Pilots who fly long, steady camera flights build their own quadcopters, crash them and pay for the repairs. Many own three-screw motors, a digital video unit and its antennas from a broken ready-made drone. They need a bare frame for an 8-inch quadcopter that takes these parts, keeps the propellers out of the picture and can be mended in a field. It flies outdoors from grass, sand and damp ground.

The kit is middle-priced: buyers accept more than the cheapest frame costs, but not a luxury price. About 300 a year are made by a small workshop for sheet, turned and moulded parts. It cannot cut carbon-fibre sheet or print flexible plastics.

| Need | Target or limit |
|---|---|
| Motor diagonal; propellers | 350 mm; 8 inch |
| Gap between propeller discs | at least 15 mm |
| View free of propellers, in plan | at least 90° wide |
| Thrust per motor | 12 N; motor rises at most 5 mm |
| Battery; take-off mass | 0.8 kg, strapped on top; 1.4 kg |
| Frame mass with fasteners | target 155 g, limit 200 g |
| Transport case, propellers off | 400 × 300 × 80 mm |
| Motor face | three M2.5 on a 14.7 mm circle; 8 mm opening for the shaft clip |
| Circuit boards | 30.5 mm square for M3, 20 mm square for M2; 15 mm of height |
| Camera | 20 wide, 19 high, M2 side screws at mid-height; tilt 0 to 45° |
| Video unit | 44 × 37.8 × 14.4 mm |
| Its two antennas | 10 mm heads; plugs 4 × 7 mm |
| Standing on flat ground | only the feet touch |
| Changing an arm | one hand tool, boards left in place |

# The design

**Keeping four 8-inch discs out of the picture**

The propellers are 203 mm across and the diagonal is 350 mm, so the motor positions come first. A true X puts each motor 124 mm sideways and 124 mm fore or aft. The discs then clear each other by 44 mm, but with the camera 84.5 mm ahead of centre the front discs leave a view only about 42° wide. I swing the front arms out to 16.5° ahead of the cross axis and the rear arms back to 50.5° behind it. The motors stand at (±157, 73.5) and (±114, −148), and the diagonal is still 350 mm. From the camera's pivot the view is now about 107° wide in plan. The closest discs are front to rear on one side: 225.6 − 203.2 = 22 mm.

The price is balance. With the centre of mass over the board stack, the front pair carries 148/221.5, or two thirds of the weight. The owner can slide the pack aft to lessen this.

Folding arms would pack smaller, but the rigid frame measures about 350 × 260 × 60 mm and already fits the case. A hinge would add weight and play for nothing.

**Arms without carbon**

Each arm is a cantilever with 12 N at its tip. A single plate with four arms would be the simplest frame, but one bent arm would scrap it all. I make the arms separate.

Carbon sheet is out. Phenolic laminate is light, but a solid arm 5 mm thick and about 10.4 mm wide at mid-length has I = 108 mm⁴. With E near 10 GPa it rises 12 × 139³/(3 × 10,000 × 108) = 10 mm, twice the limit. Aluminium 7075-T6 is stiff enough, but solid arms would bring the frame to about 219 g. So I rout a channel 6.4 mm wide and 4.2 mm deep into the underside of each shank. Over four arms it removes 506 mm of length × 26.9 mm², or 38 g. Root and pad stay solid.

At mid-shank the channelled section keeps I = 60 mm⁴. A front arm alone then rises 12 × 139³/(3 × 71,000 × 60) = 2.5 mm. The rear arms are longer and their roots give a little, so I estimate 3.2 mm there. At the root end of a rear arm's channel the bending stress is 12 × 139/27 = 62 MPa. Corners and joints will raise that, perhaps to 105 MPa, against a yield strength near 480 MPa. By the same estimate a 50 N knock at a pad comes close to yield, and a harder one bends the arm.

An open channel also twists far more easily than a solid bar. With a 60 g motor the bending frequency is √(3750/0.0645)/2π = 38 Hz. The propellers pass through that as they spin up, so the flight controller must be tuned for it.

**Holding the roots**

Each root lies between the 2 mm bottom plate and a 2 mm clamp plate, both of 7075-T6, with two M3 screws 12 mm apart. At the rear these screws stand almost square across the arm, so they can't resist its bending as a pair. The root levers between the plates instead: 12 N at about 155 mm, over 15 mm of root, gives some 125 N. Left and right roots butt on the centre line and brace each other.

One screw of each pair runs into a press nut in the clamp plate, the other into an 18 mm standoff. In front the standoffs take the inner holes, because the top plate is only about 30 mm wide there. At the rear they take the outer ones. Inner standoffs would push the video unit 8.5 mm aft, almost onto the antenna holder.

The top plate is 2.5 mm phenolic laminate, which weighs half as much as aluminium. At full throttle the craft is pushed at 48/1.4 = 34 m/s², so the pack bears on it with 27 N. As a point load in the middle of the 62.5 mm between the root standoffs, that makes 422 N·mm. Where the windows leave about 11 mm of width, the stress is 37 MPa, against a bending strength of roughly 100 MPa. Laminate breaks sooner than metal in a crash, so drop tests must show whether this plate holds. If it doesn't, it must be thicker or of aluminium. Eight countersunk screws leave the top nearly flat under the pack. The strap goes round the 26 mm waist.

**Boards, camera and video**

Decks 25 mm apart settle the stack. Four M3 × 25 screws stand up from press nuts on the 30.5 mm square and end 2 mm below the top plate. They stand outside the plate's 26 mm waist, so a crash could drive the pack onto bare steel ends and set it alight. Each end therefore wears a blunt cap turned from nylon, 5 mm wide, with 1.5 mm of plastic over the steel. Its 2.8 mm bore grips the thread. Between the front and rear caps 30.5 − 5 = 25.5 mm stays free, enough for a 20 mm strap. The caps have still to be proved in drop tests with a dummy pack. After the nylon nuts and a 0.5 mm polycarbonate insulating sheet, 18 mm remains. Boards and dampers may fill 15 mm of it, and the caps hold on the last 3 mm of thread. The 20 mm M2 pattern is drilled as well.

Two laminate plates, 20 mm apart, hold the camera. They have tabs in both decks and need no screws of their own. Only the friction of the two M2 screws holds the tilt, so a crash may shift it.

The video unit sits in a soft cage under the rear of the top plate, 0.6 mm smaller than the unit each way. The two antennas could sit side by side at the tail, but two 12.6 mm sockets make 25.2 mm, and at the sockets' ends the rear discs are only about 27 mm apart. I put them one above the other on the centre plane, which leaves about 7 mm each side. The lead ways are 4.2 × 7.2 mm, so the plugs pass. Two lugs on the same holder carry the receiver's antenna. Motor leads are taped along the arms.

**Soft pieces at 300 a year**

Cage, antenna holder, feet and bumpers are TPU. Printing would suit 300 sets, but the shop can't print it, so they are moulded in single-cavity tools. That is probably the dearest choice in the frame. The holder's hollows need cores drawn out by hand, and the cage must strip off the pads that form its windows. Both need a trial.

The feet are 11 mm high and are held by the motor screws. Soft material in a screwed joint loses preload, and a motor that works loose can bring the craft down on someone. So each foot has three turned aluminium sleeves, 2.4 mm long like its ring is thick, through which the screws, with threadlocker, clamp the pad at full torque. A sleeve bears on 4.7 mm² of the pad. With 800 N from its screw that makes 170 MPa, against a yield strength near 275 MPa. A 5 mm rim on the sleeve keeps the soft ring in place. The four end screws still clamp through 1.4 mm of soft bumper. They need sleeves too, which aren't in the model yet.

**Building and mending**

The bottom plate lies in a nest while the stack and its caps go on. Then come the arms with their feet and sleeves, the clamp plates, short standoffs, bumpers and long standoffs. The antenna holder and cage are pushed down over the rear standoffs. The camera plates stand in their slots and the top plate closes the frame. The motor screws go in last, with the owner's motors.

To change an arm, the owner frees the motor's three screws and two root screws from below, all with a 2 mm hex key. The arm slides out between the plates, and the boards stay put.

**Check against the brief**

- Diagonal 350 mm: met. Disc gap: met, 22 mm. View: met, 107°.
- Motor rise: to be tested. I estimate 3.2 mm at the rear, and screwed joints will add to it.
- Battery of 0.8 kg at 1.4 kg take-off mass: not yet shown. The 37 MPa above leaves out the window corners, the strap's pull and damp, so a damp top plate has to be load-tested.
- Mass: about 181 g by estimate. That is under the 200 g limit, which weighing a finished frame must confirm, but the 155 g target is missed. Aluminium in place of carbon is the main reason. I know no cheap cure for the 26 g, so I ask the buyer: will 181 g do, or is ready-cut carbon worth its price?
- Case: met. Motor face: met, with an 8.5 mm bore. The foot's bow crosses below it, so the shaft clip has only the pad's 5 mm of depth. Boards: met, 15 mm with the caps on.
- Camera tilt: to be tested with the owner's camera. At 45° a 19 mm high body clears the lower deck by about 1 mm if it reaches no more than 9.5 mm behind its screws.
- Video unit and antennas: they fit by size. Whether the soft stalks stay out of the propellers in hard turns is to be tested.
- Only the feet touch: to be tested. The bumpers clear the ground by 5.4 mm and the lower socket by 5.3 mm. A 4° sag of its stalk and the give of the arms may leave about 1.5 mm.
- Arm change: one key by the layout, but to be tried. A round, threadlocked standoff may turn with its screw, and would then need a seat that holds it.
- Grass, sand and damp: not shown. The aluminium is anodised, but I must still settle the screws' corrosion protection and the sealing of the laminate's edges.
- Price: not costed. The five moulds are the risk, and need quotes before release.

The drop tests of the caps and the top plate are still to be done, as is the plate's load test, and I won't release the frame without them. The buyer's answer on the mass must be in as well.

design.py (build123d, millimetres) builds the pieces and their assembly, and ends with product, the parts list, where each made piece names the folder of its shop programs. Its other words: bodies: what moves as one, the first standing still; joins: how the copies of a body hold; order: each copy with the way it comes from, and how far; hosted: borne by the machine named in part_of; part_of: the larger machine; carries: the load of its use; yearly: how many are made in a year; spec: the ratings, loads, sizes and flows of such a product; tools: tool points with their payload.

FILE: design.py
"""X to the craft's right, y toward the nose, origin under the board stack."""
import math

from build123d import *


# ---- Sheets and levels
DECK_T = 2
ROOF_T = 2.5
ARM_T = 5
SMALL_T = 2  # clamp plates and camera plates
FOOT_H = 11  # keeps the bumpers and the lower antenna over 5 off the ground
SHORT_STANDOFF = 18
LONG_STANDOFF = SHORT_STANDOFF + SMALL_T + ARM_T
Z_DECK = FOOT_H  # upper face of the bottom plate, underside of the arms
Z_BELLY = Z_DECK - DECK_T
Z_PAD = Z_DECK + ARM_T
Z_CLAMP = Z_PAD + SMALL_T
Z_ROOF = Z_DECK + LONG_STANDOFF
Z_TOP = Z_ROOF + ROOF_T

# ---- Hole pattern, right side
NOSE_POST = (16, 73)
TAIL_POST = (9.5, -87.2)
ROOT_INNER = (10, 35.5)  # the two screws of a front arm; those of a rear arm lie at -y
ROOT_OUTER = (18.5, 27)
STACK = 30.5  # flight controller standard, 30.5 x 30.5 for M3
SMALL_STACK = 20  # flight controller standard, 20 x 20 for M2
REAR_BAY_Y = -61
M3_HOLE = 3.2
M2_HOLE = 2.1
NUT_HOLE = 4.1  # 0.1 under the serrated shank of an M3 press nut
SINK_D = 6.1  # 90 degree seat of a DIN 7991 M3 head
LEAD_IN = 0.3  # chamfer where a screw, tab or standoff enters
CORNER_R = 0.8  # least inside radius of a routed window

# ---- Arms: each lies along its own x, with the motor axis as origin
FRONT_MOTOR, FRONT_SWEEP = (157, 73.5), 16.5
REAR_MOTOR, REAR_SWEEP = (114, -148), -50.5
PAD_R = 10
PAD_POINT = 20.5  # where the flanks of the spear meet
PAD_POINT_R = 2
NECK_X, NECK_W, NECK_R = -10.3, 9, 9
SHANK_X, SHANK_W = -140, 12
MOTOR_BORE = 8.5
MOTOR_PCD = 14.7  # three-screw face of the DJI FPV drone's motor, 3 x M2.5
MOTOR_HOLE = 2.9  # ISO 273 medium for M2.5
FOOT_SEAT_D, FOOT_SEAT_DEPTH = 10, 1.5  # centres the foot under the pad
CHANNEL_W, CHANNEL_DEPTH, CHANNEL_R = 6.4, 4.2, 2.5
CHANNEL_FROM, FRONT_CHANNEL_TO, REAR_CHANNEL_TO = -10, -134, -139
POINT_WINDOW = [(10.5, -2.1), (15, 0), (10.5, 2.1)]
POINT_WINDOW_R = 1
# Corners are (x, y) or (x, y, radius). Root of a right front arm, from the outer edge round to the centre line, where left and right butt
ARM_ROOT = [(22.8, 23.6, 3), (18, 21.3, 3), (6, 31.3, 3), (0, 31.3, 0.5), (0, 40.5, 0.5)]
FRONT_ROOT_HEEL = (12.5, 40.5, 3)
FRONT_ROOT_JOINS = (-139.5, -144)  # where the outer and the inner edge of the shank run into the root
REAR_ROOT_JOINS = (-148, -141.3)

# ---- Top plate: right half, nose to tail
TOP_EDGE = [(0, 72, 10), (7.5, 74, 8), (10.5, 81.5, 0.5), (13.5, 81, 3), (18.6, 76.3, 9), (20, 70, 3), (14.5, 64.3, 3),
            (14.5, 40.5, 2), (15.7, 39, 2), (15.1, 31.3, 2), (13, 28.7, 2), (13, 6.5, 5), (13.7, 3.5, 5), (13.7, -3.5, 5),
            (13, -6.5, 5), (13, -19, 2), (22.9, -24.8, 2), (20.8, -31.5, 3), (13, -36.8, 2), (10, -69.7, 2), (14.8, -78, 2),
            (12.4, -91.6, 1.5), (6.9, -94.4, 0.6), (5.6, -85.8, 1.5), (0, -82.4, 1.5)]
TRUSS = [[(1.5, 17.9), (9.2, 28.3), (1.5, 35.9)], [(2.3, 14.6), (9, 6.2), (9, 24.1)], [(1.5, 1.4), (10.2, 1.4), (1.5, 11.9)]]
NOSE_WINDOW = [(6.4, 59.5), (8.2, 62.5), (6.5, 72), (2.4, 69), (2, 64.3)]
CROSS_WINDOW = [(0, 44.5), (7.7, 44.5, 1.3), (7.7, 41.8, 1.3), (0, 38.3, 3)]
LONG_WINDOW = [(0, -39.3, 1.5), (6.2, -43.2, 1.5), (4, -65.7, 1.5), (0, -67.3, 2)]
GILL_AT, GILL_PITCH, GILL_COUNT = (11, 57.4), 6, 3
GILL_L, GILL_W, GILL_SLANT = 3.6, 2.4, 25
LEAD_HOLE_Y, LEAD_HOLE_D = -75.3, 8
TIE_SLOT_X, TIE_SLOT_L, TIE_SLOT_W = 6, 3.8, 2

# ---- Bottom plate: right half, nose to tail
BOTTOM_EDGE = [(0, 88.2, 20), (7.5, 87.3, 2), (10.5, 89.7, 2), (16, 86, 8), (20.3, 77, 12), (20, 70.5, 3), (15.8, 66.5, 2),
               (16.6, 41.5, 2), (24.8, 30, 2), (19.2, 19, 2), (19.2, 11, 2), (17, 8.5, 2), (17, -8.5, 2), (19.2, -11, 2),
               (19.2, -19, 2), (24.8, -30, 2), (18, -38.5, 2), (18, -47, 2), (12.3, -52, 2), (11.7, -68.5, 2), (19.2, -76.3, 2.5),
               (13.4, -82, 2), (13, -90.5, 2), (7, -93.3, 2), (0, -89.5, 5)]
BOTTOM_WINDOWS = [[(1.5, 42), (9.5, 46.5), (9.5, 59), (1.5, 58.5)],
                  [(1.5, 61), (9, 61.3), (8.6, 68.3), (1.5, 70.5)],
                  [(1.5, 72.8), (8.2, 71), (7.5, 77.5), (1.5, 80.8)],
                  [(1.5, -40), (5, -40), (6.8, -54), (1.5, -54)],
                  [(1.5, -57), (6.8, -57), (5.5, -67), (1.5, -67)]]
STACK_WINDOW = [(1.5, 10.5), (1.5, 25.5), (11.5, 21), (10.5, 14), (5.5, 8.5)]
MIDDLE_WINDOW = [(0, 8), (4.5, 5), (4.5, -5), (0, -8)]
TAIL_WINDOW = [(0, -72), (5, -74), (5, -82.5), (0, -83.5)]
STRAP_SLOT_X, STRAP_SLOT_L, STRAP_SLOT_W = 9, 13, 5

# ---- Clamp plate: right half of the front one
CLAMP_EDGE = [(0, 37.5), (6, 37.5, 2), (10, 40.2, 3), (15.5, 37.3, 2), (18.3, 38, 1), (24.8, 30.5, 1), (22.3, 24, 4), (17.7, 21.8, 3),
              (6, 31.3, 2), (0, 31.3)]

# ---- Camera plate: y, and height over the bottom plate
CAMERA_GAP = 20  # 19 to 20 mm micro FPV camera, M2 side screws
FOOT_TAB = (82, 6)  # middle and length
ROOF_TABS = [(69.5, 5), (44, 4)]
FOOT_TAB_H, ROOF_TAB_H, ROOF_POCKET_DEPTH = 1.8, 1.4, 1.5
TAB_PLAY, TAB_END_ROOM = 0.1, 0.55  # the tab's corners lie in the slot's round corners
CAMERA_PINCH = 0.05  # the top screws draw the top plate down on the camera plates before it meets the standoffs
CAMERA_PLATE_H = LONG_STANDOFF + CAMERA_PINCH
RELIEF_W, RELIEF_DEPTH = 1.7, 0.9
CAMERA_NOSE = [(87.5, 0), (82, 10, 2), (97.5, 12, 2), (95, 21.5, 10), (87, 27, 8), (82, 27.3, 0.5), (82, CAMERA_PLATE_H - RELIEF_DEPTH, CORNER_R),
               (82 - RELIEF_W, CAMERA_PLATE_H - RELIEF_DEPTH, CORNER_R), (82 - RELIEF_W, CAMERA_PLATE_H)]
CAMERA_BACK = [(39, CAMERA_PLATE_H), (39, 22, 1), (46, 17.5, 3), (69, 17, 3), (74.5, 6, 4), (71, 0)]  # the plate stands on this heel by itself
CAMERA_SLOT_AT, CAMERA_SLOT_L, CAMERA_SLOT_W, CAMERA_SLOT_SLANT = (84.5, 14.5), 5, 2.2, -35  # the camera tilts 45 degrees clear of the top plate

# ---- Standoffs
COLLAR_D, COLLAR_L = 5.5, 4.5
WAIST_D, WAIST_RAMP = 4.6, 1
THREAD_D, THREAD_PITCH, THREAD_DEPTH = 3, 0.5, 7
EDGE_BREAK = 0.3

# ---- Antenna holder: heights over the bottom plate
STRETCH = 0.3  # soft bores are this much under what they grip
SLEEVE_D, HOLDER_TOP = 8.8, 21
SLEEVE_FOOT_D, SLEEVE_FOOT_H = 9.4, 4
WEB_FRONT, WEB_T, WEB_TOP = TAIL_POST[1] + 1, 5, 16
LUG_X, LUG_W = 13.8, 4
LUG = [(TAIL_POST[1], HOLDER_TOP), (-103.5, HOLDER_TOP, 0.5), (-105.8, 14, 4), (-104.5, 9.8, 3), (-98.5, 9.8, 3), (-97, 18.5, 4), (TAIL_POST[1], 18.5)]
LUG_HOLE_AT, LUG_HOLE_D = (-101.8, 14.2), 3.6  # takes the receiver's T antenna
LUG_RIB_W, LUG_RIB_BOTTOM = 2.5, 15  # under the inner edge
STALKS = [((-90, 13), 45, 44.3), ((-90, 7.9), -9, 41.5)]  # y and height of the root, rise above the horizontal, length; the lower one without its sag
STALK_W, STALK_H = 6.4, 10.4
SOCKET_W, SOCKET_H = 12.6, 14.4
STALK_BEVEL, SPINE_H = 1.5, 0.5
SOCKET_L, SOCKET_TAPER, LIP_R = 9, 6, 2.5
SOCKET_DEPTH, SOCKET_CONE = 9.5, 3
SCALLOP_R, SCALLOP_DEPTH = 8, 1.5  # the mouth's sides are cut back between two lips
ANTENNA_D = 10  # head of the DJI air unit's antenna
MOUTH_D, MOUTH_DEPTH, MOUTH_RAMP = 10.6, 3, 1  # behind the mouth the socket narrows and grips the head
LEAD_W, LEAD_H = 4.2, 7.2  # passes an elbow MMCX plug
LEAD_RUN_OUT = 4.5  # both ways join and open through the web, toward the air unit

# ---- Air unit cage: for a DJI FPV air unit, 44 x 37.8 x 14.4; heights over the bottom plate
UNIT_SIZE, UNIT_GRIP = (37.8, 44, 14.4), 0.6  # the cage is stretched over the unit in all three directions
SEAT_W, SEAT_L, SEAT_H = (size - UNIT_GRIP for size in UNIT_SIZE)
SEAT_REAR = -ROOT_OUTER[1] - COLLAR_D / 2 - SEAT_L  # the corner posts press the unit against the root standoffs
CAGE_WALL, CAGE_ROOF_T, CAGE_LEDGE_T = 1.8, 1, 1.2
CAGE_X = SEAT_W / 2 + CAGE_WALL
CAGE_TOP = LONG_STANDOFF  # cage and antenna holder fill the height between the decks
CAGE_BOTTOM = CAGE_TOP - CAGE_ROOF_T - SEAT_H - CAGE_LEDGE_T
CAGE_FRONT, CAGE_WALL_FRONT, CAGE_REAR = -29.8, -33.5, -76.5
CAGE_RAIL_W, CAGE_POST_W, CAGE_POST_R = 5.2, 3.8, 1
CAGE_BAR_Y, CAGE_BAR_W = -53.5, 6
CAGE_STRAP_Y = -69.5  # second strap under the unit
CAGE_YOKE_X = 8  # the lead hole and its tie slots open between the two yokes
CAGE_YOKE = [(CAGE_YOKE_X, CAGE_REAR), (CAGE_X, CAGE_REAR), (CAGE_X, -79, 6), (13, -89.5), (6, -85), (CAGE_YOKE_X, -81)]
CAGE_YOKE_HOLLOW, CAGE_YOKE_T = [(0, CAGE_REAR), (18.6, CAGE_REAR), (18.6, -78.4), (14, -85), (0, -85)], 1.4
CAGE_SIDE = [(CAGE_FRONT, CAGE_TOP), (CAGE_FRONT, 20.5), (CAGE_WALL_FRONT, 18.5), (CAGE_WALL_FRONT, CAGE_BOTTOM), (CAGE_REAR, CAGE_BOTTOM),
             (CAGE_REAR, CAGE_TOP)]
CAGE_WINDOW_AT, CAGE_WINDOW_L, CAGE_WINDOW_H = (CAGE_BAR_Y, 15.3), 33, 9
RING_D, RING_H = 8.4, 5

# ---- Feet and bumpers
FOOT_RING_D, FOOT_RING_T, FOOT_LOBE_D = 16, 2.4, 6.4
FOOT_SLEEVE_D, FOOT_SLEEVE_BORE = 3.8, 2.7  # metal from the screw head to the pad, so the soft ring carries no preload
FOOT_SLEEVE_RIM_D, FOOT_SLEEVE_RIM_T = 5, 0.6  # let into the ring, which it keeps in place
FOOT_COLLAR_D, FOOT_COLLAR_H = FOOT_SEAT_D + STRETCH, FOOT_SEAT_DEPTH - 0.1
BOW_W = 4.2
BOW_OUTSIDE = [(-7.5, FOOT_H), (-7.5, FOOT_H - FOOT_RING_T), (-2, 0, 2.5), (2.8, 0, 2.5), (4.7, FOOT_H - FOOT_RING_T), (4.7, FOOT_H)]
BOW_INSIDE = [(2.8, FOOT_H), (1.8, FOOT_H - 4, 1), (-3, FOOT_H - 4, 1), (-4.6, FOOT_H)]
BUMPER_T, BUMPER_BEVEL = 3.6, 0.9
BUMPER_RECESS_D, BUMPER_RECESS = 6, 2.2  # the screw heads lie 0.5 inside the sole
BUMPER_HOLE = 3.4
NOSE_BUMPER = [(0, 89), (11, 90.5, 3), (17, 86.5, 8), (21, 77, 12), (20.7, 70, 3), (16, 67.5, 1), (10.5, 68.5, 2), (9.5, 82, 2), (0, 82)]
TAIL_BUMPER = [(0, -84), (4, -84, 1), (6, -82.3, 1), (14.1, -82.3, 1.5), (13.9, -91.3, 1.5), (7, -94.5, 2), (0, -90.8, 5)]

# ---- Board stack. The speed controller is buttoned into the waists of the grommets, the insulating plate parts it from the flight controller,
# and the nylon nuts close the stack on top: 15 is free for boards and grommets, and 3 for the caps. On the bare frame, plate and nuts lie down on the grommets.
GROMMET_D, GROMMET_H = 6, 4.5
GROMMET_WAIST_D, GROMMET_WAIST_H = 4, 1.6  # the mounting hole and the thickness of a 30.5 board
SHIELD_W, SHIELD_T, SHIELD_EAR_D = 36, 0.5, 7
SHIELD_HOLE = 3.4
STACK_SCREW_L = 25
CAP_D, CAP_TOP, CAP_ROUND = 5, 1.5, 1  # blunt ends under the pack; a 20 mm strap passes between the front and rear caps
CAP_BORE, CAP_DEPTH = 2.8, 3  # the end of the screw's thread bites into the nylon

# ---- Bought parts
PRESS_NUT_D, PRESS_NUT_H = 6.4, 2
NUT_SHANK_D, NUT_SHANK_L = 4.2, 2
NUT_H = 2.4
TOP_HEAD_D, TOP_HEAD_H = 6, 1.7  # DIN 7991 M3
TOP_HEAD_PROUD = TOP_HEAD_H - (SINK_D - THREAD_D) / 2
Z_SHIELD = Z_DECK + PRESS_NUT_H + GROMMET_H


def pair(point):
    """A point of the right side and its twin on the left."""
    return [point, (-point[0], point[1])]


def aft(corner):
    """A corner of the front half, mirrored into the rear half."""
    return (corner[0], -corner[1], *corner[2:])


def both_sides(half):
    """The whole outline from its right half, which starts and ends on the centre line."""
    whole = half + [(-x, *rest) for x, *rest in half[-2:0:-1]]
    return [c for i, c in enumerate(whole) if c[0] or c[1] != whole[i - 1][1]]


def square(side, y=0):
    return [(sx * side / 2, y + sy * side / 2) for sx in (1, -1) for sy in (1, -1)]


def upright(points, z):
    return [Location((x, y, z)) for x, y in points]


def from_below(points, z):
    return [Location((x, y, z), (180, 0, 0)) for x, y in points]


def outline(corners, radius=0):
    """A face through corners (x, y) or (x, y, radius); radius rounds those that name none."""
    with BuildSketch() as face:
        with BuildLine():
            Polyline(*[c[:2] for c in corners], close=True)
        make_face()
        for x, y, *own in corners:
            if r := own[0] if own else radius:
                fillet(face.vertices().sort_by_distance((x, y, 0))[0], r)
    return face.sketch


def left_and_right(corners, radius=CORNER_R):
    return [outline([(side * x, *rest) for x, *rest in corners], radius) for side in (1, -1)]


def tab_slots(tabs):
    """Seats for the tabs of both camera plates."""
    with BuildSketch() as slots:
        for y, length in tabs:
            with Locations(*pair(((CAMERA_GAP + SMALL_T) / 2, y))):
                RectangleRounded(SMALL_T + TAB_PLAY, length + 2 * TAB_END_ROOM, CORNER_R)
    return slots.sketch


STANDING, HANGING = (Align.CENTER, Align.CENTER, Align.MIN), (Align.CENTER, Align.CENTER, Align.MAX)
SCREW_HOLE = {"radius": M3_HOLE / 2, "counter_sink_radius": M3_HOLE / 2 + LEAD_IN, "counter_sink_angle": 90}
ROOF_POSTS = pair(NOSE_POST) + pair(ROOT_INNER) + pair(aft(ROOT_OUTER)) + pair(TAIL_POST)
ROOT_POSTS = pair(ROOT_INNER) + pair(aft(ROOT_OUTER))
ROOT_NUTS = pair(ROOT_OUTER) + pair(aft(ROOT_INNER))
END_POSTS = pair(NOSE_POST) + pair(TAIL_POST)
FOOT_SCREWS = [Rot(0, 0, 120 * k) * Location((MOTOR_PCD / 2, 0, FOOT_H - FOOT_RING_T), (180, 0, 0)) for k in range(3)]


def make_arm(motor, sweep, root, holes, outer_x, inner_x, outer_side, channel_to):
    """An arm of the right side. root and holes are given on the craft."""
    to_arm = Location((*motor, 0), (0, 0, sweep)).inverse()
    local = lambda c: (*tuple((to_arm * Pos(c[0], c[1])).position)[:2], *c[2:])
    half_width = lambda x: (NECK_W + (SHANK_W - NECK_W) * (x - NECK_X) / (SHANK_X - NECK_X)) / 2
    flank = math.asin(PAD_R / PAD_POINT)
    shoulder = math.atan2(NECK_W / 2, NECK_X) - math.acos(PAD_R / math.hypot(NECK_X, NECK_W / 2))
    middle, half_turn = (shoulder + math.pi / 2 - flank) / 2, (shoulder - math.pi / 2 + flank) / 2
    cheek = (PAD_R / math.cos(half_turn) * math.cos(middle), PAD_R / math.cos(half_turn) * math.sin(middle))
    side = lambda s, x: [(cheek[0], s * cheek[1], PAD_R), (NECK_X, s * NECK_W / 2, NECK_R), (x, s * half_width(x), 3)]
    corners = [(PAD_POINT, 0, PAD_POINT_R), *side(outer_side, outer_x), *map(local, root), *side(-outer_side, inner_x)[::-1]]
    with BuildPart() as arm:
        with BuildSketch():
            add(outline(corners))
            Circle(MOTOR_BORE / 2, mode=Mode.SUBTRACT)
            add(outline(POINT_WINDOW, POINT_WINDOW_R), mode=Mode.SUBTRACT)
        extrude(amount=ARM_T, dir=(0, 0, 1))
        with BuildSketch(), Locations((CHANNEL_FROM, 0)):
            RectangleRounded(CHANNEL_FROM - channel_to, CHANNEL_W, CHANNEL_R, align=(Align.MAX, Align.CENTER))
        extrude(amount=CHANNEL_DEPTH, mode=Mode.SUBTRACT)
        Cylinder(FOOT_SEAT_D / 2, FOOT_SEAT_DEPTH, align=STANDING, mode=Mode.SUBTRACT)
        with PolarLocations(MOTOR_PCD / 2, 3):
            Hole(MOTOR_HOLE / 2)
        with Locations(*from_below(map(local, holes), 0)):
            CounterSinkHole(**SCREW_HOLE)
    return arm.part


def make_front_arm():
    return make_arm(FRONT_MOTOR, FRONT_SWEEP, ARM_ROOT + [FRONT_ROOT_HEEL], [ROOT_INNER, ROOT_OUTER], *FRONT_ROOT_JOINS, -1, FRONT_CHANNEL_TO)


def make_rear_arm():
    return make_arm(REAR_MOTOR, REAR_SWEEP, [aft(c) for c in ARM_ROOT], [aft(ROOT_INNER), aft(ROOT_OUTER)], *REAR_ROOT_JOINS, 1, REAR_CHANNEL_TO)


def make_left_front_arm():
    return mirror(make_front_arm(), about=Plane.XZ)


def make_left_rear_arm():
    return mirror(make_rear_arm(), about=Plane.XZ)


def make_top_plate():
    with BuildPart() as plate:
        with BuildSketch():
            add(outline(both_sides(TOP_EDGE)))
            for window in TRUSS + [[aft(c) for c in triangle] for triangle in TRUSS] + [NOSE_WINDOW]:
                add(left_and_right(window), mode=Mode.SUBTRACT)
            for window in (CROSS_WINDOW, LONG_WINDOW):
                add(outline(both_sides(window)), mode=Mode.SUBTRACT)
            for side in (1, -1):
                with Locations((side * GILL_AT[0], GILL_AT[1])), GridLocations(0, GILL_PITCH, 1, GILL_COUNT):
                    SlotOverall(GILL_L, GILL_W, rotation=side * GILL_SLANT, mode=Mode.SUBTRACT)
            with Locations((0, LEAD_HOLE_Y)):
                Circle(LEAD_HOLE_D / 2, mode=Mode.SUBTRACT)
            with Locations(*pair((TIE_SLOT_X, LEAD_HOLE_Y))):
                SlotOverall(TIE_SLOT_L, TIE_SLOT_W, rotation=90, mode=Mode.SUBTRACT)
        extrude(amount=ROOF_T, dir=(0, 0, 1))
        with Locations(*upright(ROOF_POSTS, ROOF_T)):
            CounterSinkHole(M3_HOLE / 2, SINK_D / 2, counter_sink_angle=90)
        extrude(tab_slots(ROOF_TABS), ROOF_POCKET_DEPTH, dir=(0, 0, 1), mode=Mode.SUBTRACT)
        chamfer(plate.edges(Select.LAST).group_by(Axis.Z)[0], LEAD_IN)
    return plate.part


def make_bottom_plate():
    with BuildPart() as plate:
        with BuildSketch():
            add(outline(both_sides(BOTTOM_EDGE)))
            for window in BOTTOM_WINDOWS + [STACK_WINDOW, [aft(c) for c in STACK_WINDOW]]:
                add(left_and_right(window, 1), mode=Mode.SUBTRACT)
            for window in (MIDDLE_WINDOW, TAIL_WINDOW):
                add(outline(both_sides(window), 1.5), mode=Mode.SUBTRACT)
            with Locations(*pair((STRAP_SLOT_X, 0))):
                SlotOverall(STRAP_SLOT_L, STRAP_SLOT_W, rotation=90, mode=Mode.SUBTRACT)
            add(tab_slots([FOOT_TAB]), mode=Mode.SUBTRACT)
        extrude(amount=DECK_T, dir=(0, 0, 1))
        with Locations(*from_below(END_POSTS + ROOT_POSTS + ROOT_NUTS, 0)):
            CounterSinkHole(**SCREW_HOLE)
        with Locations(*square(STACK, REAR_BAY_Y)):
            Hole(M3_HOLE / 2)
        with Locations(*square(STACK)):
            Hole(NUT_HOLE / 2)
        with Locations(*square(SMALL_STACK), *square(SMALL_STACK, REAR_BAY_Y)):
            Hole(M2_HOLE / 2)
    return plate.part


def make_clamp_plate(nut, post):
    with BuildPart() as plate:
        extrude(outline(both_sides(CLAMP_EDGE)), SMALL_T, dir=(0, 0, 1))
        with Locations(*pair(nut)):
            Hole(NUT_HOLE / 2)
        with Locations(*from_below(pair(post), 0)):
            CounterSinkHole(**SCREW_HOLE)
    return plate.part


def make_front_clamp_plate():
    return make_clamp_plate(nut=ROOT_OUTER, post=ROOT_INNER)


def make_rear_clamp_plate():
    return make_clamp_plate(nut=ROOT_INNER, post=ROOT_OUTER)


def tab(middle, length, level, height):
    """Corners of a tab with a cutter relief at each root; a tab that points up runs aft, one that points down runs forward."""
    up = math.copysign(1, height)
    first, last, floor = middle + up * length / 2, middle - up * length / 2, level - up * RELIEF_DEPTH
    return [(first + up * RELIEF_W, level), (first + up * RELIEF_W, floor, CORNER_R), (first, floor, CORNER_R), (first, level + height, 0.6),
            (last, level + height, 0.6), (last, floor, CORNER_R), (last - up * RELIEF_W, floor, CORNER_R), (last - up * RELIEF_W, level)]


def make_camera_plate():
    roof_tabs = [c for place in ROOF_TABS for c in tab(*place, CAMERA_PLATE_H, ROOF_TAB_H)]
    with BuildPart() as plate:
        with BuildSketch():
            add(outline(CAMERA_NOSE + roof_tabs + CAMERA_BACK + tab(*FOOT_TAB, 0, -FOOT_TAB_H)))
            with Locations(CAMERA_SLOT_AT):
                SlotOverall(CAMERA_SLOT_L, CAMERA_SLOT_W, rotation=CAMERA_SLOT_SLANT, mode=Mode.SUBTRACT)
        extrude(amount=SMALL_T, dir=(0, 0, 1))
    return plate.part


def make_standoff(length):
    collar, waist, thread, core = COLLAR_D / 2, WAIST_D / 2, THREAD_D / 2, (THREAD_D - THREAD_PITCH) / 2
    half = [(core, THREAD_DEPTH), (thread, THREAD_DEPTH), (thread, 0), (collar - EDGE_BREAK, 0), (collar, EDGE_BREAK),
            (collar, COLLAR_L), (waist, COLLAR_L + WAIST_RAMP)]
    with BuildPart() as standoff:
        with BuildSketch(Plane.XZ):
            add(outline(half + [(r, length - z) for r, z in half[::-1]]))
        revolve(axis=Axis.Z)
    return standoff.part


def make_long_standoff():
    return make_standoff(LONG_STANDOFF)


def make_short_standoff():
    return make_standoff(SHORT_STANDOFF)


def make_air_unit_cage():
    front_ring, ring_bore = aft(ROOT_OUTER), COLLAR_D - STRETCH
    from_corner, from_side = (Align.MAX, Align.MIN), (Align.MAX, Align.CENTER)
    with BuildPart() as cage:
        # right wall with its window
        with BuildSketch(Plane.YZ.offset(CAGE_X)):
            add(outline(CAGE_SIDE))
            with Locations(CAGE_WINDOW_AT):
                RectangleRounded(CAGE_WINDOW_L, CAGE_WINDOW_H, 0.6, mode=Mode.SUBTRACT)
        extrude(amount=CAGE_WALL, dir=(-1, 0, 0))
        # corner post that pushes the unit forward
        with BuildSketch(Plane.XY.offset(CAGE_BOTTOM)), Locations((CAGE_X, CAGE_REAR)):
            Rectangle(CAGE_POST_W, SEAT_REAR - CAGE_REAR, align=from_corner)
        extrude(amount=CAGE_TOP - CAGE_BOTTOM)
        # ledge and straps under the unit
        with BuildSketch(Plane.XY.offset(CAGE_BOTTOM)):
            with Locations((CAGE_X, CAGE_REAR)):
                Rectangle(CAGE_RAIL_W, CAGE_WALL_FRONT - CAGE_REAR, align=from_corner)
            with Locations((CAGE_X, CAGE_BAR_Y), (CAGE_X, CAGE_STRAP_Y)):
                Rectangle(CAGE_X, CAGE_BAR_W, align=from_side)
        extrude(amount=CAGE_LEDGE_T)
        # rail and cross bar over the unit
        with BuildSketch(Plane.XY.offset(CAGE_TOP)):
            with Locations((CAGE_X, CAGE_REAR)):
                Rectangle(CAGE_RAIL_W, CAGE_FRONT - CAGE_REAR, align=from_corner)
            with Locations((CAGE_X, CAGE_BAR_Y)):
                Rectangle(CAGE_X, CAGE_BAR_W, align=from_side)
        extrude(amount=-CAGE_ROOF_T)
        fillet(cage.edges().filter_by(Axis.Z).sort_by_distance((CAGE_X, CAGE_REAR, CAGE_BOTTOM))[0], CAGE_POST_R)
        # yoke, hollow underneath, and the rings on the tail standoff and the root standoff
        extrude(Pos(0, 0, HOLDER_TOP) * outline(CAGE_YOKE), CAGE_TOP - HOLDER_TOP, dir=(0, 0, 1))
        extrude(Pos(0, 0, HOLDER_TOP) * outline(CAGE_YOKE_HOLLOW), CAGE_TOP - CAGE_YOKE_T - HOLDER_TOP, dir=(0, 0, 1), mode=Mode.SUBTRACT)
        with Locations((*TAIL_POST, CAGE_TOP)):
            Cylinder(RING_D / 2, CAGE_TOP - HOLDER_TOP, align=HANGING)
        with Locations((*front_ring, CAGE_TOP)):
            Cylinder(RING_D / 2, RING_H, align=HANGING)
        with Locations(*from_below([front_ring], CAGE_TOP - RING_H), *from_below([TAIL_POST], HOLDER_TOP)):
            CounterSinkHole(ring_bore / 2, ring_bore / 2 + LEAD_IN, counter_sink_angle=90)
        # the unit slides in under the front rings; on the frame the root standoffs shut this way
        with Locations((0, front_ring[1], CAGE_TOP - CAGE_ROOF_T)):
            Box(SEAT_W, 2 * RING_D, RING_H, align=HANGING, mode=Mode.SUBTRACT)
        mirror(about=Plane.YZ)
    return cage.part


def stalk_section(width, height):
    """A bevelled rectangle with a low spine along its top and its bottom."""
    x, y = width / 2, height / 2
    upper = [(0, y), (x - STALK_BEVEL, y), (x - STALK_BEVEL, y - SPINE_H), (x, y - SPINE_H - STALK_BEVEL)]
    return outline(both_sides(upper + [aft(c) for c in upper[::-1]]))


def stalks():
    """The root plane and the length of each stalk."""
    return [(Plane((0, *root), x_dir=(1, 0, 0), z_dir=Vector(0, -1, 0).rotate(Axis.X, -rise)), length) for root, rise, length in STALKS]


def antenna_way(length):
    """The hollow of a stalk along z: a slot for the lead and its plug, the socket that grips the head, and the mouth."""
    floor, mouth, grip = length - SOCKET_DEPTH, length - MOUTH_DEPTH, (ANTENNA_D - STRETCH) / 2
    with BuildPart() as way:
        with BuildSketch(Plane.XY.offset(-LEAD_RUN_OUT)):
            SlotOverall(LEAD_H, LEAD_W, rotation=90)
        extrude(amount=LEAD_RUN_OUT + floor)
        with BuildSketch(Plane.XZ):
            add(outline([(0, floor - SOCKET_CONE), (LEAD_W / 4, floor - SOCKET_CONE), (grip, floor), (grip, mouth - MOUTH_RAMP),
                         (MOUTH_D / 2, mouth), (MOUTH_D / 2, length), (0, length)]))
        revolve(axis=Axis.Z)
    return way.part


def sleeve_bore():
    """A sleeve is stretched over the upper collar and closes on the standoff's waist and lower collar."""
    collar, waist, upper = (COLLAR_D - STRETCH) / 2, (WAIST_D - STRETCH) / 2, LONG_STANDOFF - COLLAR_L
    with BuildPart() as bore:
        with BuildSketch(Plane.XZ):
            add(outline([(0, 0), (collar + LEAD_IN, 0), (collar, LEAD_IN), (collar, COLLAR_L), (waist, COLLAR_L + WAIST_RAMP),
                         (waist, upper - WAIST_RAMP), (collar, upper), (collar, HOLDER_TOP), (0, HOLDER_TOP)]))
        revolve(axis=Axis.Z)
    return bore.part


def make_antenna_holder():
    shares = (0, 0.16, 0.5, 0.84, 1)  # the shoulder eases from the shank's section into the socket's
    shoulder = [stalk_section(STALK_W + share * (SOCKET_W - STALK_W), STALK_H + share * (SOCKET_H - STALK_H)) for share in shares]
    ways, bore = [plane * antenna_way(length) for plane, length in stalks()], sleeve_bore()
    with BuildPart() as socket:
        extrude(shoulder[-1], SOCKET_L, dir=(0, 0, 1))
        with BuildSketch(Plane.XZ):
            add(outline(both_sides([(0, 0), (SOCKET_W / 2, 0), (SOCKET_W / 2, SOCKET_L, LIP_R), (0, SOCKET_L)])))
        extrude(amount=SOCKET_H, both=True, mode=Mode.INTERSECT)
    with BuildPart() as holder:
        # sleeves and the web between them
        with Locations(*pair(TAIL_POST)):
            Cylinder(SLEEVE_D / 2, HOLDER_TOP, align=STANDING)
            Cylinder(SLEEVE_FOOT_D / 2, SLEEVE_FOOT_H, align=STANDING)
        with Locations((0, WEB_FRONT - WEB_T / 2)):
            Box(2 * TAIL_POST[0], WEB_T, WEB_TOP, align=STANDING)
        # lugs for the receiver's antenna
        for side in (1, -1):
            with BuildSketch(Plane.YZ.offset(side * LUG_X)):
                add(outline(LUG))
                with Locations(LUG_HOLE_AT):
                    Circle(LUG_HOLE_D / 2, mode=Mode.SUBTRACT)
            extrude(amount=LUG_W, dir=(-side, 0, 0))
            rib_l = TAIL_POST[1] - LUG_HOLE_AT[0] - LUG_HOLE_D
            with Locations((side * (LUG_X - LUG_W + LUG_RIB_W / 2), TAIL_POST[1] - rib_l / 2, LUG_RIB_BOTTOM)):
                Box(LUG_RIB_W, rib_l, HOLDER_TOP - LUG_RIB_BOTTOM, align=STANDING)
        # two stalks, each widening into a socket
        for plane, length in stalks():
            shank_l = length - SOCKET_L - SOCKET_TAPER
            extrude(plane * shoulder[0], shank_l, dir=plane.z_dir)
            loft([plane.offset(shank_l + SOCKET_TAPER * k / (len(shares) - 1)) * section for k, section in enumerate(shoulder)])
            add(plane.offset(length - SOCKET_L) * socket.part)
        # the way for each antenna and its lead, and the scallop across the mouth
        add(ways, mode=Mode.SUBTRACT)
        for plane, length in stalks():
            with Locations(plane.offset(length + SCALLOP_R - SCALLOP_DEPTH).origin):
                Cylinder(SCALLOP_R, 2 * SOCKET_W, rotation=(0, 90, 0), mode=Mode.SUBTRACT)
        with Locations(*pair(TAIL_POST)):
            add(bore, mode=Mode.SUBTRACT)
    return holder.part


def make_foot():
    with BuildPart() as foot:
        with BuildSketch(Plane.XY.offset(FOOT_H)) as ring:
            Circle(FOOT_RING_D / 2)
            with PolarLocations(MOTOR_PCD / 2, 3):
                Circle(FOOT_LOBE_D / 2)
            fillet([v for v in ring.vertices() if abs(math.hypot(v.X, v.Y) - FOOT_RING_D / 2) < 0.01], 3)
        extrude(amount=-FOOT_RING_T)
        with Locations((0, 0, FOOT_H)):
            Cylinder(FOOT_COLLAR_D / 2, FOOT_COLLAR_H, align=STANDING)
        chamfer(foot.edges().sort_by(Axis.Z)[-1], LEAD_IN)
        Hole(MOTOR_BORE / 2, depth=2 * FOOT_H)
        with BuildSketch(Plane.XZ):
            add(outline(BOW_OUTSIDE + BOW_INSIDE))
        extrude(amount=BOW_W / 2, both=True)
        with Locations(*FOOT_SCREWS):
            CounterBoreHole((FOOT_SLEEVE_D - STRETCH) / 2, FOOT_SLEEVE_RIM_D / 2, FOOT_SLEEVE_RIM_T)
    return foot.part


def make_foot_sleeve():
    """The origin is the face on which the screw head bears."""
    bore, barrel, rim = FOOT_SLEEVE_BORE / 2, FOOT_SLEEVE_D / 2, FOOT_SLEEVE_RIM_D / 2
    with BuildPart() as sleeve:
        with BuildSketch(Plane.XZ):
            add(outline([(bore, -FOOT_RING_T), (barrel, -FOOT_RING_T), (barrel, -FOOT_SLEEVE_RIM_T), (rim, -FOOT_SLEEVE_RIM_T), (rim, 0), (bore, 0)]))
        revolve(axis=Axis.Z)
    return sleeve.part


def make_bumper(edge, post):
    with BuildPart() as bumper:
        extrude(outline(both_sides(edge)), BUMPER_T, dir=(0, 0, 1))
        chamfer(bumper.faces().sort_by(Axis.Z)[0].edges(), BUMPER_BEVEL)
        with Locations(*from_below(pair(post), 0)):
            CounterBoreHole(BUMPER_HOLE / 2, BUMPER_RECESS_D / 2, BUMPER_RECESS)
    return bumper.part


def make_nose_bumper():
    return make_bumper(NOSE_BUMPER, NOSE_POST)


def make_tail_bumper():
    return make_bumper(TAIL_BUMPER, TAIL_POST)


def make_stack_cap():
    bore, rim, height = CAP_BORE / 2, CAP_D / 2, CAP_DEPTH + CAP_TOP
    with BuildPart() as cap:
        with BuildSketch(Plane.XZ):
            add(outline([(0, CAP_DEPTH), (bore, CAP_DEPTH), (bore, LEAD_IN), (bore + LEAD_IN, 0), (rim, 0), (rim, height, CAP_ROUND), (0, height)]))
        revolve(axis=Axis.Z)
    return cap.part


def make_insulating_plate():
    with BuildPart() as plate:
        with BuildSketch():
            Rectangle(SHIELD_W, SHIELD_W)
            with Locations(*square(STACK)):
                Circle(SHIELD_EAR_D / 2)
        extrude(amount=SHIELD_T)
        with Locations(*square(STACK)):
            Hole(SHIELD_HOLE / 2)
    return plate.part


def make_screw(d, length, head, key, key_depth):
    """head: the head's profile (radius, z) from the shank outward; the origin is the face that bears, or the top of a countersunk head."""
    top = head[-1][1]
    with BuildPart() as screw:
        with BuildSketch(Plane.XZ):
            add(outline([(0, -length), (d / 2 - 0.1 * d, -length), (d / 2, 0.1 * d - length), *head, (0, top)]))
        revolve(axis=Axis.Z)
        with BuildSketch(Plane.XY.offset(top)):
            RegularPolygon(key / 2, 6, major_radius=False)
        extrude(amount=-key_depth, mode=Mode.SUBTRACT)
    return screw.part


def make_button_screw(length):  # ISO 7380 M3
    return make_screw(3, length, [(1.5, 0), (2.85, 0), (2.85, 0.4), (2.1, 1.45, 2), (1.3, 1.65)], 2, 1.1)


def make_top_screw():  # DIN 7991 M3x8
    return make_screw(3, 8, [(1.5, -TOP_HEAD_H), (TOP_HEAD_D / 2, (TOP_HEAD_D - THREAD_D) / 2 - TOP_HEAD_H), (TOP_HEAD_D / 2, 0)], 2, 1.2)


def make_motor_screw():  # ISO 4762 M2.5x10
    return make_screw(2.5, 10, [(1.25, 0), (2.25, 0), (2.25, 2.3), (2.05, 2.5)], 2, 1.1)


def make_press_nut():  # M3 press nut for 2 mm plate; its shank is serrated
    with BuildPart() as nut:
        with BuildSketch(Plane.XZ):
            add(outline([(THREAD_D / 2, -NUT_SHANK_L), (NUT_SHANK_D / 2, -NUT_SHANK_L, 0.3), (NUT_SHANK_D / 2, 0), (PRESS_NUT_D / 2, 0),
                         (PRESS_NUT_D / 2, PRESS_NUT_H, 0.4), (THREAD_D / 2, PRESS_NUT_H)]))
        revolve(axis=Axis.Z)
    return nut.part


def make_grommet():  # silicone damper for 30.5 boards on M3 posts
    lip, rim, waist = (GROMMET_H - GROMMET_WAIST_H) / 2, GROMMET_D / 2, GROMMET_WAIST_D / 2
    half = [(THREAD_D / 2, 0), (rim, 0, 0.5), (rim, lip, 0.3), (waist, lip)]
    with BuildPart() as grommet:
        with BuildSketch(Plane.XZ):
            add(outline(half + [(r, GROMMET_H - z, *radius) for r, z, *radius in half[::-1]]))
        revolve(axis=Axis.Z)
    return grommet.part


def make_nut():  # ISO 4032 M3
    with BuildPart() as nut:
        with BuildSketch():
            RegularPolygon(5.5 / 2, 6, major_radius=False)
        extrude(amount=NUT_H)
        Hole(THREAD_D / 2)
    return nut.part


def rotor_stations(motor, sweep):
    """Right and left motor axis on the floor, x pointing out along the arm."""
    return [Location((x, y, 0), (0, 0, angle)) for (x, y), angle in zip(pair(motor), (sweep, 180 - sweep))]


STATIONS = rotor_stations(FRONT_MOTOR, FRONT_SWEEP) + rotor_stations(REAR_MOTOR, REAR_SWEEP)
ON_DECK = Location((0, 0, Z_DECK))
MOTOR_SCREWS = [station * screw for station in STATIONS for screw in FOOT_SCREWS]

if __name__ == "__main__":
    camera_plate, foot = make_camera_plate(), make_foot()
    long_standoff, short_standoff = make_long_standoff(), make_short_standoff()
    top_screw, motor_screw, press_nut = make_top_screw(), make_motor_screw(), make_press_nut()
    end_screw, arm_screw, post_screw, stack_screw = (make_button_screw(length) for length in (8, 10, 14, STACK_SCREW_L))
    grommet, stack_nut = make_grommet(), make_nut()
    stack_cap, foot_sleeve = make_stack_cap(), make_foot_sleeve()
    assembly = Compound(children=[
        Location((0, 0, Z_BELLY)) * make_bottom_plate(),  # Bottom plate-1
        STATIONS[0] * ON_DECK * make_front_arm(),  # Front arm-1
        STATIONS[1] * ON_DECK * make_left_front_arm(),  # Left front arm-1
        STATIONS[2] * ON_DECK * make_rear_arm(),  # Rear arm-1
        STATIONS[3] * ON_DECK * make_left_rear_arm(),  # Left rear arm-1
        Location((0, 0, Z_PAD)) * make_front_clamp_plate(),  # Front clamp plate-1
        Location((0, 0, Z_PAD), (0, 0, 180)) * make_rear_clamp_plate(),  # Rear clamp plate-1
        *[Plane((x, 0, Z_DECK), x_dir=(0, 1, 0), z_dir=(1, 0, 0)).location * camera_plate for x in (CAMERA_GAP / 2, -CAMERA_GAP / 2 - SMALL_T)],  # Camera plate
        Location((0, 0, Z_ROOF)) * make_top_plate(),  # Top plate-1
        *[place * long_standoff for place in upright(END_POSTS, Z_DECK)],  # Long standoff
        *[place * short_standoff for place in upright(ROOT_POSTS, Z_CLAMP)],  # Short standoff
        Location((0, 0, Z_DECK)) * make_air_unit_cage(),  # Air unit cage-1
        Location((0, 0, Z_DECK)) * make_antenna_holder(),  # Antenna holder-1
        Location((0, 0, Z_BELLY - BUMPER_T)) * make_nose_bumper(),  # Nose bumper-1
        Location((0, 0, Z_BELLY - BUMPER_T)) * make_tail_bumper(),  # Tail bumper-1
        *[station * foot for station in STATIONS],  # Foot
        *[place * foot_sleeve for place in MOTOR_SCREWS],  # Foot sleeve
        Location((0, 0, Z_SHIELD)) * make_insulating_plate(),  # Insulating plate-1
        *[place * stack_cap for place in upright(square(STACK), Z_BELLY + STACK_SCREW_L - CAP_DEPTH)],  # Stack cap
        *[place * press_nut for place in upright(ROOT_NUTS, Z_CLAMP)],  # Arm press nut
        *[place * press_nut for place in upright(square(STACK), Z_DECK)],  # Stack press nut
        *[place * top_screw for place in upright(ROOF_POSTS, Z_TOP + TOP_HEAD_PROUD)],  # Top screw
        *[place * arm_screw for place in from_below(ROOT_NUTS, Z_BELLY)],  # Arm screw
        *[place * post_screw for place in from_below(ROOT_POSTS, Z_BELLY)],  # Standoff screw
        *[place * end_screw for place in from_below(END_POSTS, Z_BELLY - BUMPER_T + BUMPER_RECESS)],  # End screw
        *[place * stack_screw for place in from_below(square(STACK), Z_BELLY)],  # Stack screw
        *[place * grommet for place in upright(square(STACK), Z_DECK + PRESS_NUT_H)],  # Stack grommet
        *[place * stack_nut for place in upright(square(STACK), Z_SHIELD + SHIELD_T)],  # Stack nut
        *[place * motor_screw for place in MOTOR_SCREWS],  # Motor screw
    ])


def copies(name, *numbers):
    return [f"{name}-{n}" for n in numbers]


def every(name, count):
    return copies(name, *range(1, count + 1))


def down(put, travel=45):
    return {"put": put, "from": [0, 0, 1], "travel": travel}


def up(put, travel=35):
    return {"put": put, "from": [0, 0, -1], "travel": travel}


BATTERY_KG, TAKE_OFF_KG = 0.8, 1.4  # a 6-cell pack, and the craft with it
THRUST_N = 12  # one motor with an 8-inch propeller at full throttle
BATTERY_N = round(4 * THRUST_N * BATTERY_KG / TAKE_OFF_KG)  # the pack's weight at full throttle
ARMS = ["Front arm-1", "Left front arm-1", "Rear arm-1", "Left rear arm-1"]
ALLOY, LAMINATE = "aluminium 7075-T6", "phenolic laminate"
SOFT = "TPU"
STIFF = {"material": ALLOY, "finish": "#3c3c42 anodised aluminium"}
LIGHT = {"material": LAMINATE, "finish": "#3c3c42 plastic"}
BLACK = {"material": SOFT, "finish": "#222226 plastic"}
ANODISED = {"material": "aluminium 6061-T6", "finish": "#6c7184 anodised aluminium"}
PRESS_NUT = {"bought": "serrated press nut M3 for 2 mm plate", "material": "steel", "grams": 0.5,
             "threads": [{"male": False, "d": THREAD_D, "pitch": THREAD_PITCH, "from": [0, 0, -NUT_SHANK_L], "to": [0, 0, PRESS_NUT_H]}]}

product = {
    "name": "8-inch carbon FPV quadcopter frame",
    "yearly": 300,
    "part_of": "8-inch FPV quadcopter",  # sold bare: motors, propellers, boards, camera and battery are the owner's
    "pieces": {
        "Bottom plate": {"folder": "bottom_plate", **STIFF},
        "Top plate": {"folder": "top_plate", **LIGHT},
        "Front arm": {"folder": "front_arm", **STIFF},
        "Left front arm": {"folder": "left_front_arm", **STIFF},
        "Rear arm": {"folder": "rear_arm", **STIFF},
        "Left rear arm": {"folder": "left_rear_arm", **STIFF},
        "Front clamp plate": {"folder": "front_clamp_plate", **STIFF},
        "Rear clamp plate": {"folder": "rear_clamp_plate", **STIFF},
        "Camera plate": {"folder": "camera_plate", **LIGHT},
        "Long standoff": {"folder": "long_standoff", **ANODISED},
        "Short standoff": {"folder": "short_standoff", **ANODISED},
        "Air unit cage": {"folder": "air_unit_cage", **BLACK},
        "Antenna holder": {"folder": "antenna_holder", **BLACK},
        "Nose bumper": {"folder": "nose_bumper", **BLACK},
        "Tail bumper": {"folder": "tail_bumper", **BLACK},
        "Foot": {"folder": "foot", **BLACK},
        "Foot sleeve": {"folder": "foot_sleeve", **ANODISED},
        "Insulating plate": {"folder": "insulating_plate", "material": "PC", "finish": "clear"},
        "Stack cap": {"folder": "stack_cap", "material": "PA6", "finish": "#222226 plastic"},
        "Arm press nut": {**PRESS_NUT, "finish": "zinc steel"},
        "Stack press nut": {**PRESS_NUT, "finish": "blackened steel"},
        "Top screw": {"bought": "DIN 7991 countersunk socket screw M3x8", "material": "steel", "finish": "gold", "grams": 0.5,
                      "threads": [{"male": True, "d": 3, "pitch": 0.5, "from": [0, 0, -TOP_HEAD_H], "to": [0, 0, -8]}]},
        "Arm screw": {"bought": "ISO7380 M3x10", "material": "steel", "finish": "gold"},
        "Standoff screw": {"bought": "ISO7380 M3x14", "material": "steel", "finish": "gold"},
        "End screw": {"bought": "ISO7380 M3x8", "material": "steel", "finish": "gold"},
        "Stack screw": {"bought": "ISO7380 M3x25", "material": "steel", "finish": "blackened steel"},
        "Stack grommet": {"bought": "flight controller damping grommet M3, 6 x 4.5", "material": "silicone", "finish": "black rubber", "grams": 0.08},
        "Stack nut": {"bought": "nylon hexagon nut M3", "material": "PA6", "finish": "black plastic", "grams": 0.05,  # insulates, and grips its thread
                      "threads": [{"male": False, "d": THREAD_D, "pitch": THREAD_PITCH, "from": [0, 0, 0], "to": [0, 0, NUT_H]}]},
        "Motor screw": {"bought": "ISO4762 M2.5x10", "finish": "stainless steel", "hosted": True},  # clamps foot and pad to the motor
    },
    "bodies": {"frame": []},  # one rigid body: the arms do not fold, and nothing is driven
    "joins": [
        *[[nut, "Front clamp plate-1", "press"] for nut in copies("Arm press nut", 1, 2)],
        *[[nut, "Rear clamp plate-1", "press"] for nut in copies("Arm press nut", 3, 4)],
        *[[nut, "Bottom plate-1", "press"] for nut in every("Stack press nut", 4)],
        *[[cap, screw, "press"] for cap, screw in zip(every("Stack cap", 4), every("Stack screw", 4))],
        *[[foot, arm, "press"] for foot, arm in zip(every("Foot", 4), ARMS)],
        *[[sleeve, f"Foot-{k // 3 + 1}", "press"] for k, sleeve in enumerate(every("Foot sleeve", 12))],
        *[["Antenna holder-1", post, "press"] for post in copies("Long standoff", 3, 4)],
        *[["Air unit cage-1", post, "press"] for post in copies("Long standoff", 3, 4) + copies("Short standoff", 3, 4)],
    ],
    # The bottom plate lies in a bench nest at its standing height, which backs the heads of the standoff and end screws until their standoffs are on.
    # Each arm is dropped over its standoff screw and rests on the plate and its own foot. All but the stack screws get medium threadlocker, the motor screws with the motors.
    "order": [
        {"put": ["Bottom plate-1"]},
        down(every("Stack press nut", 4)),
        up(every("Stack screw", 4)),
        down(every("Stack grommet", 4)),
        down(["Insulating plate-1"]),
        down(every("Stack nut", 4)),
        down(every("Stack cap", 4)),
        up(every("Standoff screw", 4)),
        *[step for k, arm in enumerate(ARMS) for step in (
            {"group": f"arm {k + 1}", "steps": [{"put": [arm]}, up(copies("Foot", k + 1)), up(every("Foot sleeve", 12)[3 * k:3 * k + 3])]},
            down([f"@arm {k + 1}"]))],
        {"group": "front clamp", "steps": [{"put": ["Front clamp plate-1"]}, down(copies("Arm press nut", 1, 2))]},
        down(["@front clamp"]),
        {"group": "rear clamp", "steps": [{"put": ["Rear clamp plate-1"]}, down(copies("Arm press nut", 3, 4))]},
        down(["@rear clamp"]),
        down(every("Short standoff", 4)),
        up(every("Arm screw", 4)),
        up(["Nose bumper-1", "Tail bumper-1"]),
        up(every("End screw", 4)),
        down(every("Long standoff", 4)),
        down(["Antenna holder-1"]),
        down(["Air unit cage-1"]),
        down(every("Camera plate", 2)),
        down(["Top plate-1"]),
        down(every("Top screw", 8)),
        up(every("Motor screw", 12)),
    ],
    "tools": [{"on": "Top plate-1", "at": [0, 0, Z_TOP], "payload_kg": BATTERY_KG}],
    "carries": [{"on": ["Top plate-1"], "newtons": BATTERY_N}],
    "spec": {
        "grams": 155,
        "mates": [["Bottom plate-1", f"holes {STACK}"], ["Bottom plate-1", f"holes {SMALL_STACK}"], *[[arm, f"PCD {MOTOR_PCD}"] for arm in ARMS]],
        "loads": [{"on": arm, "newtons": THRUST_N, "way": [0, 0, 1], "at": [x, y, Z_PAD]} for arm, (x, y) in zip(ARMS, pair(FRONT_MOTOR) + pair(REAR_MOTOR))],
    },
}
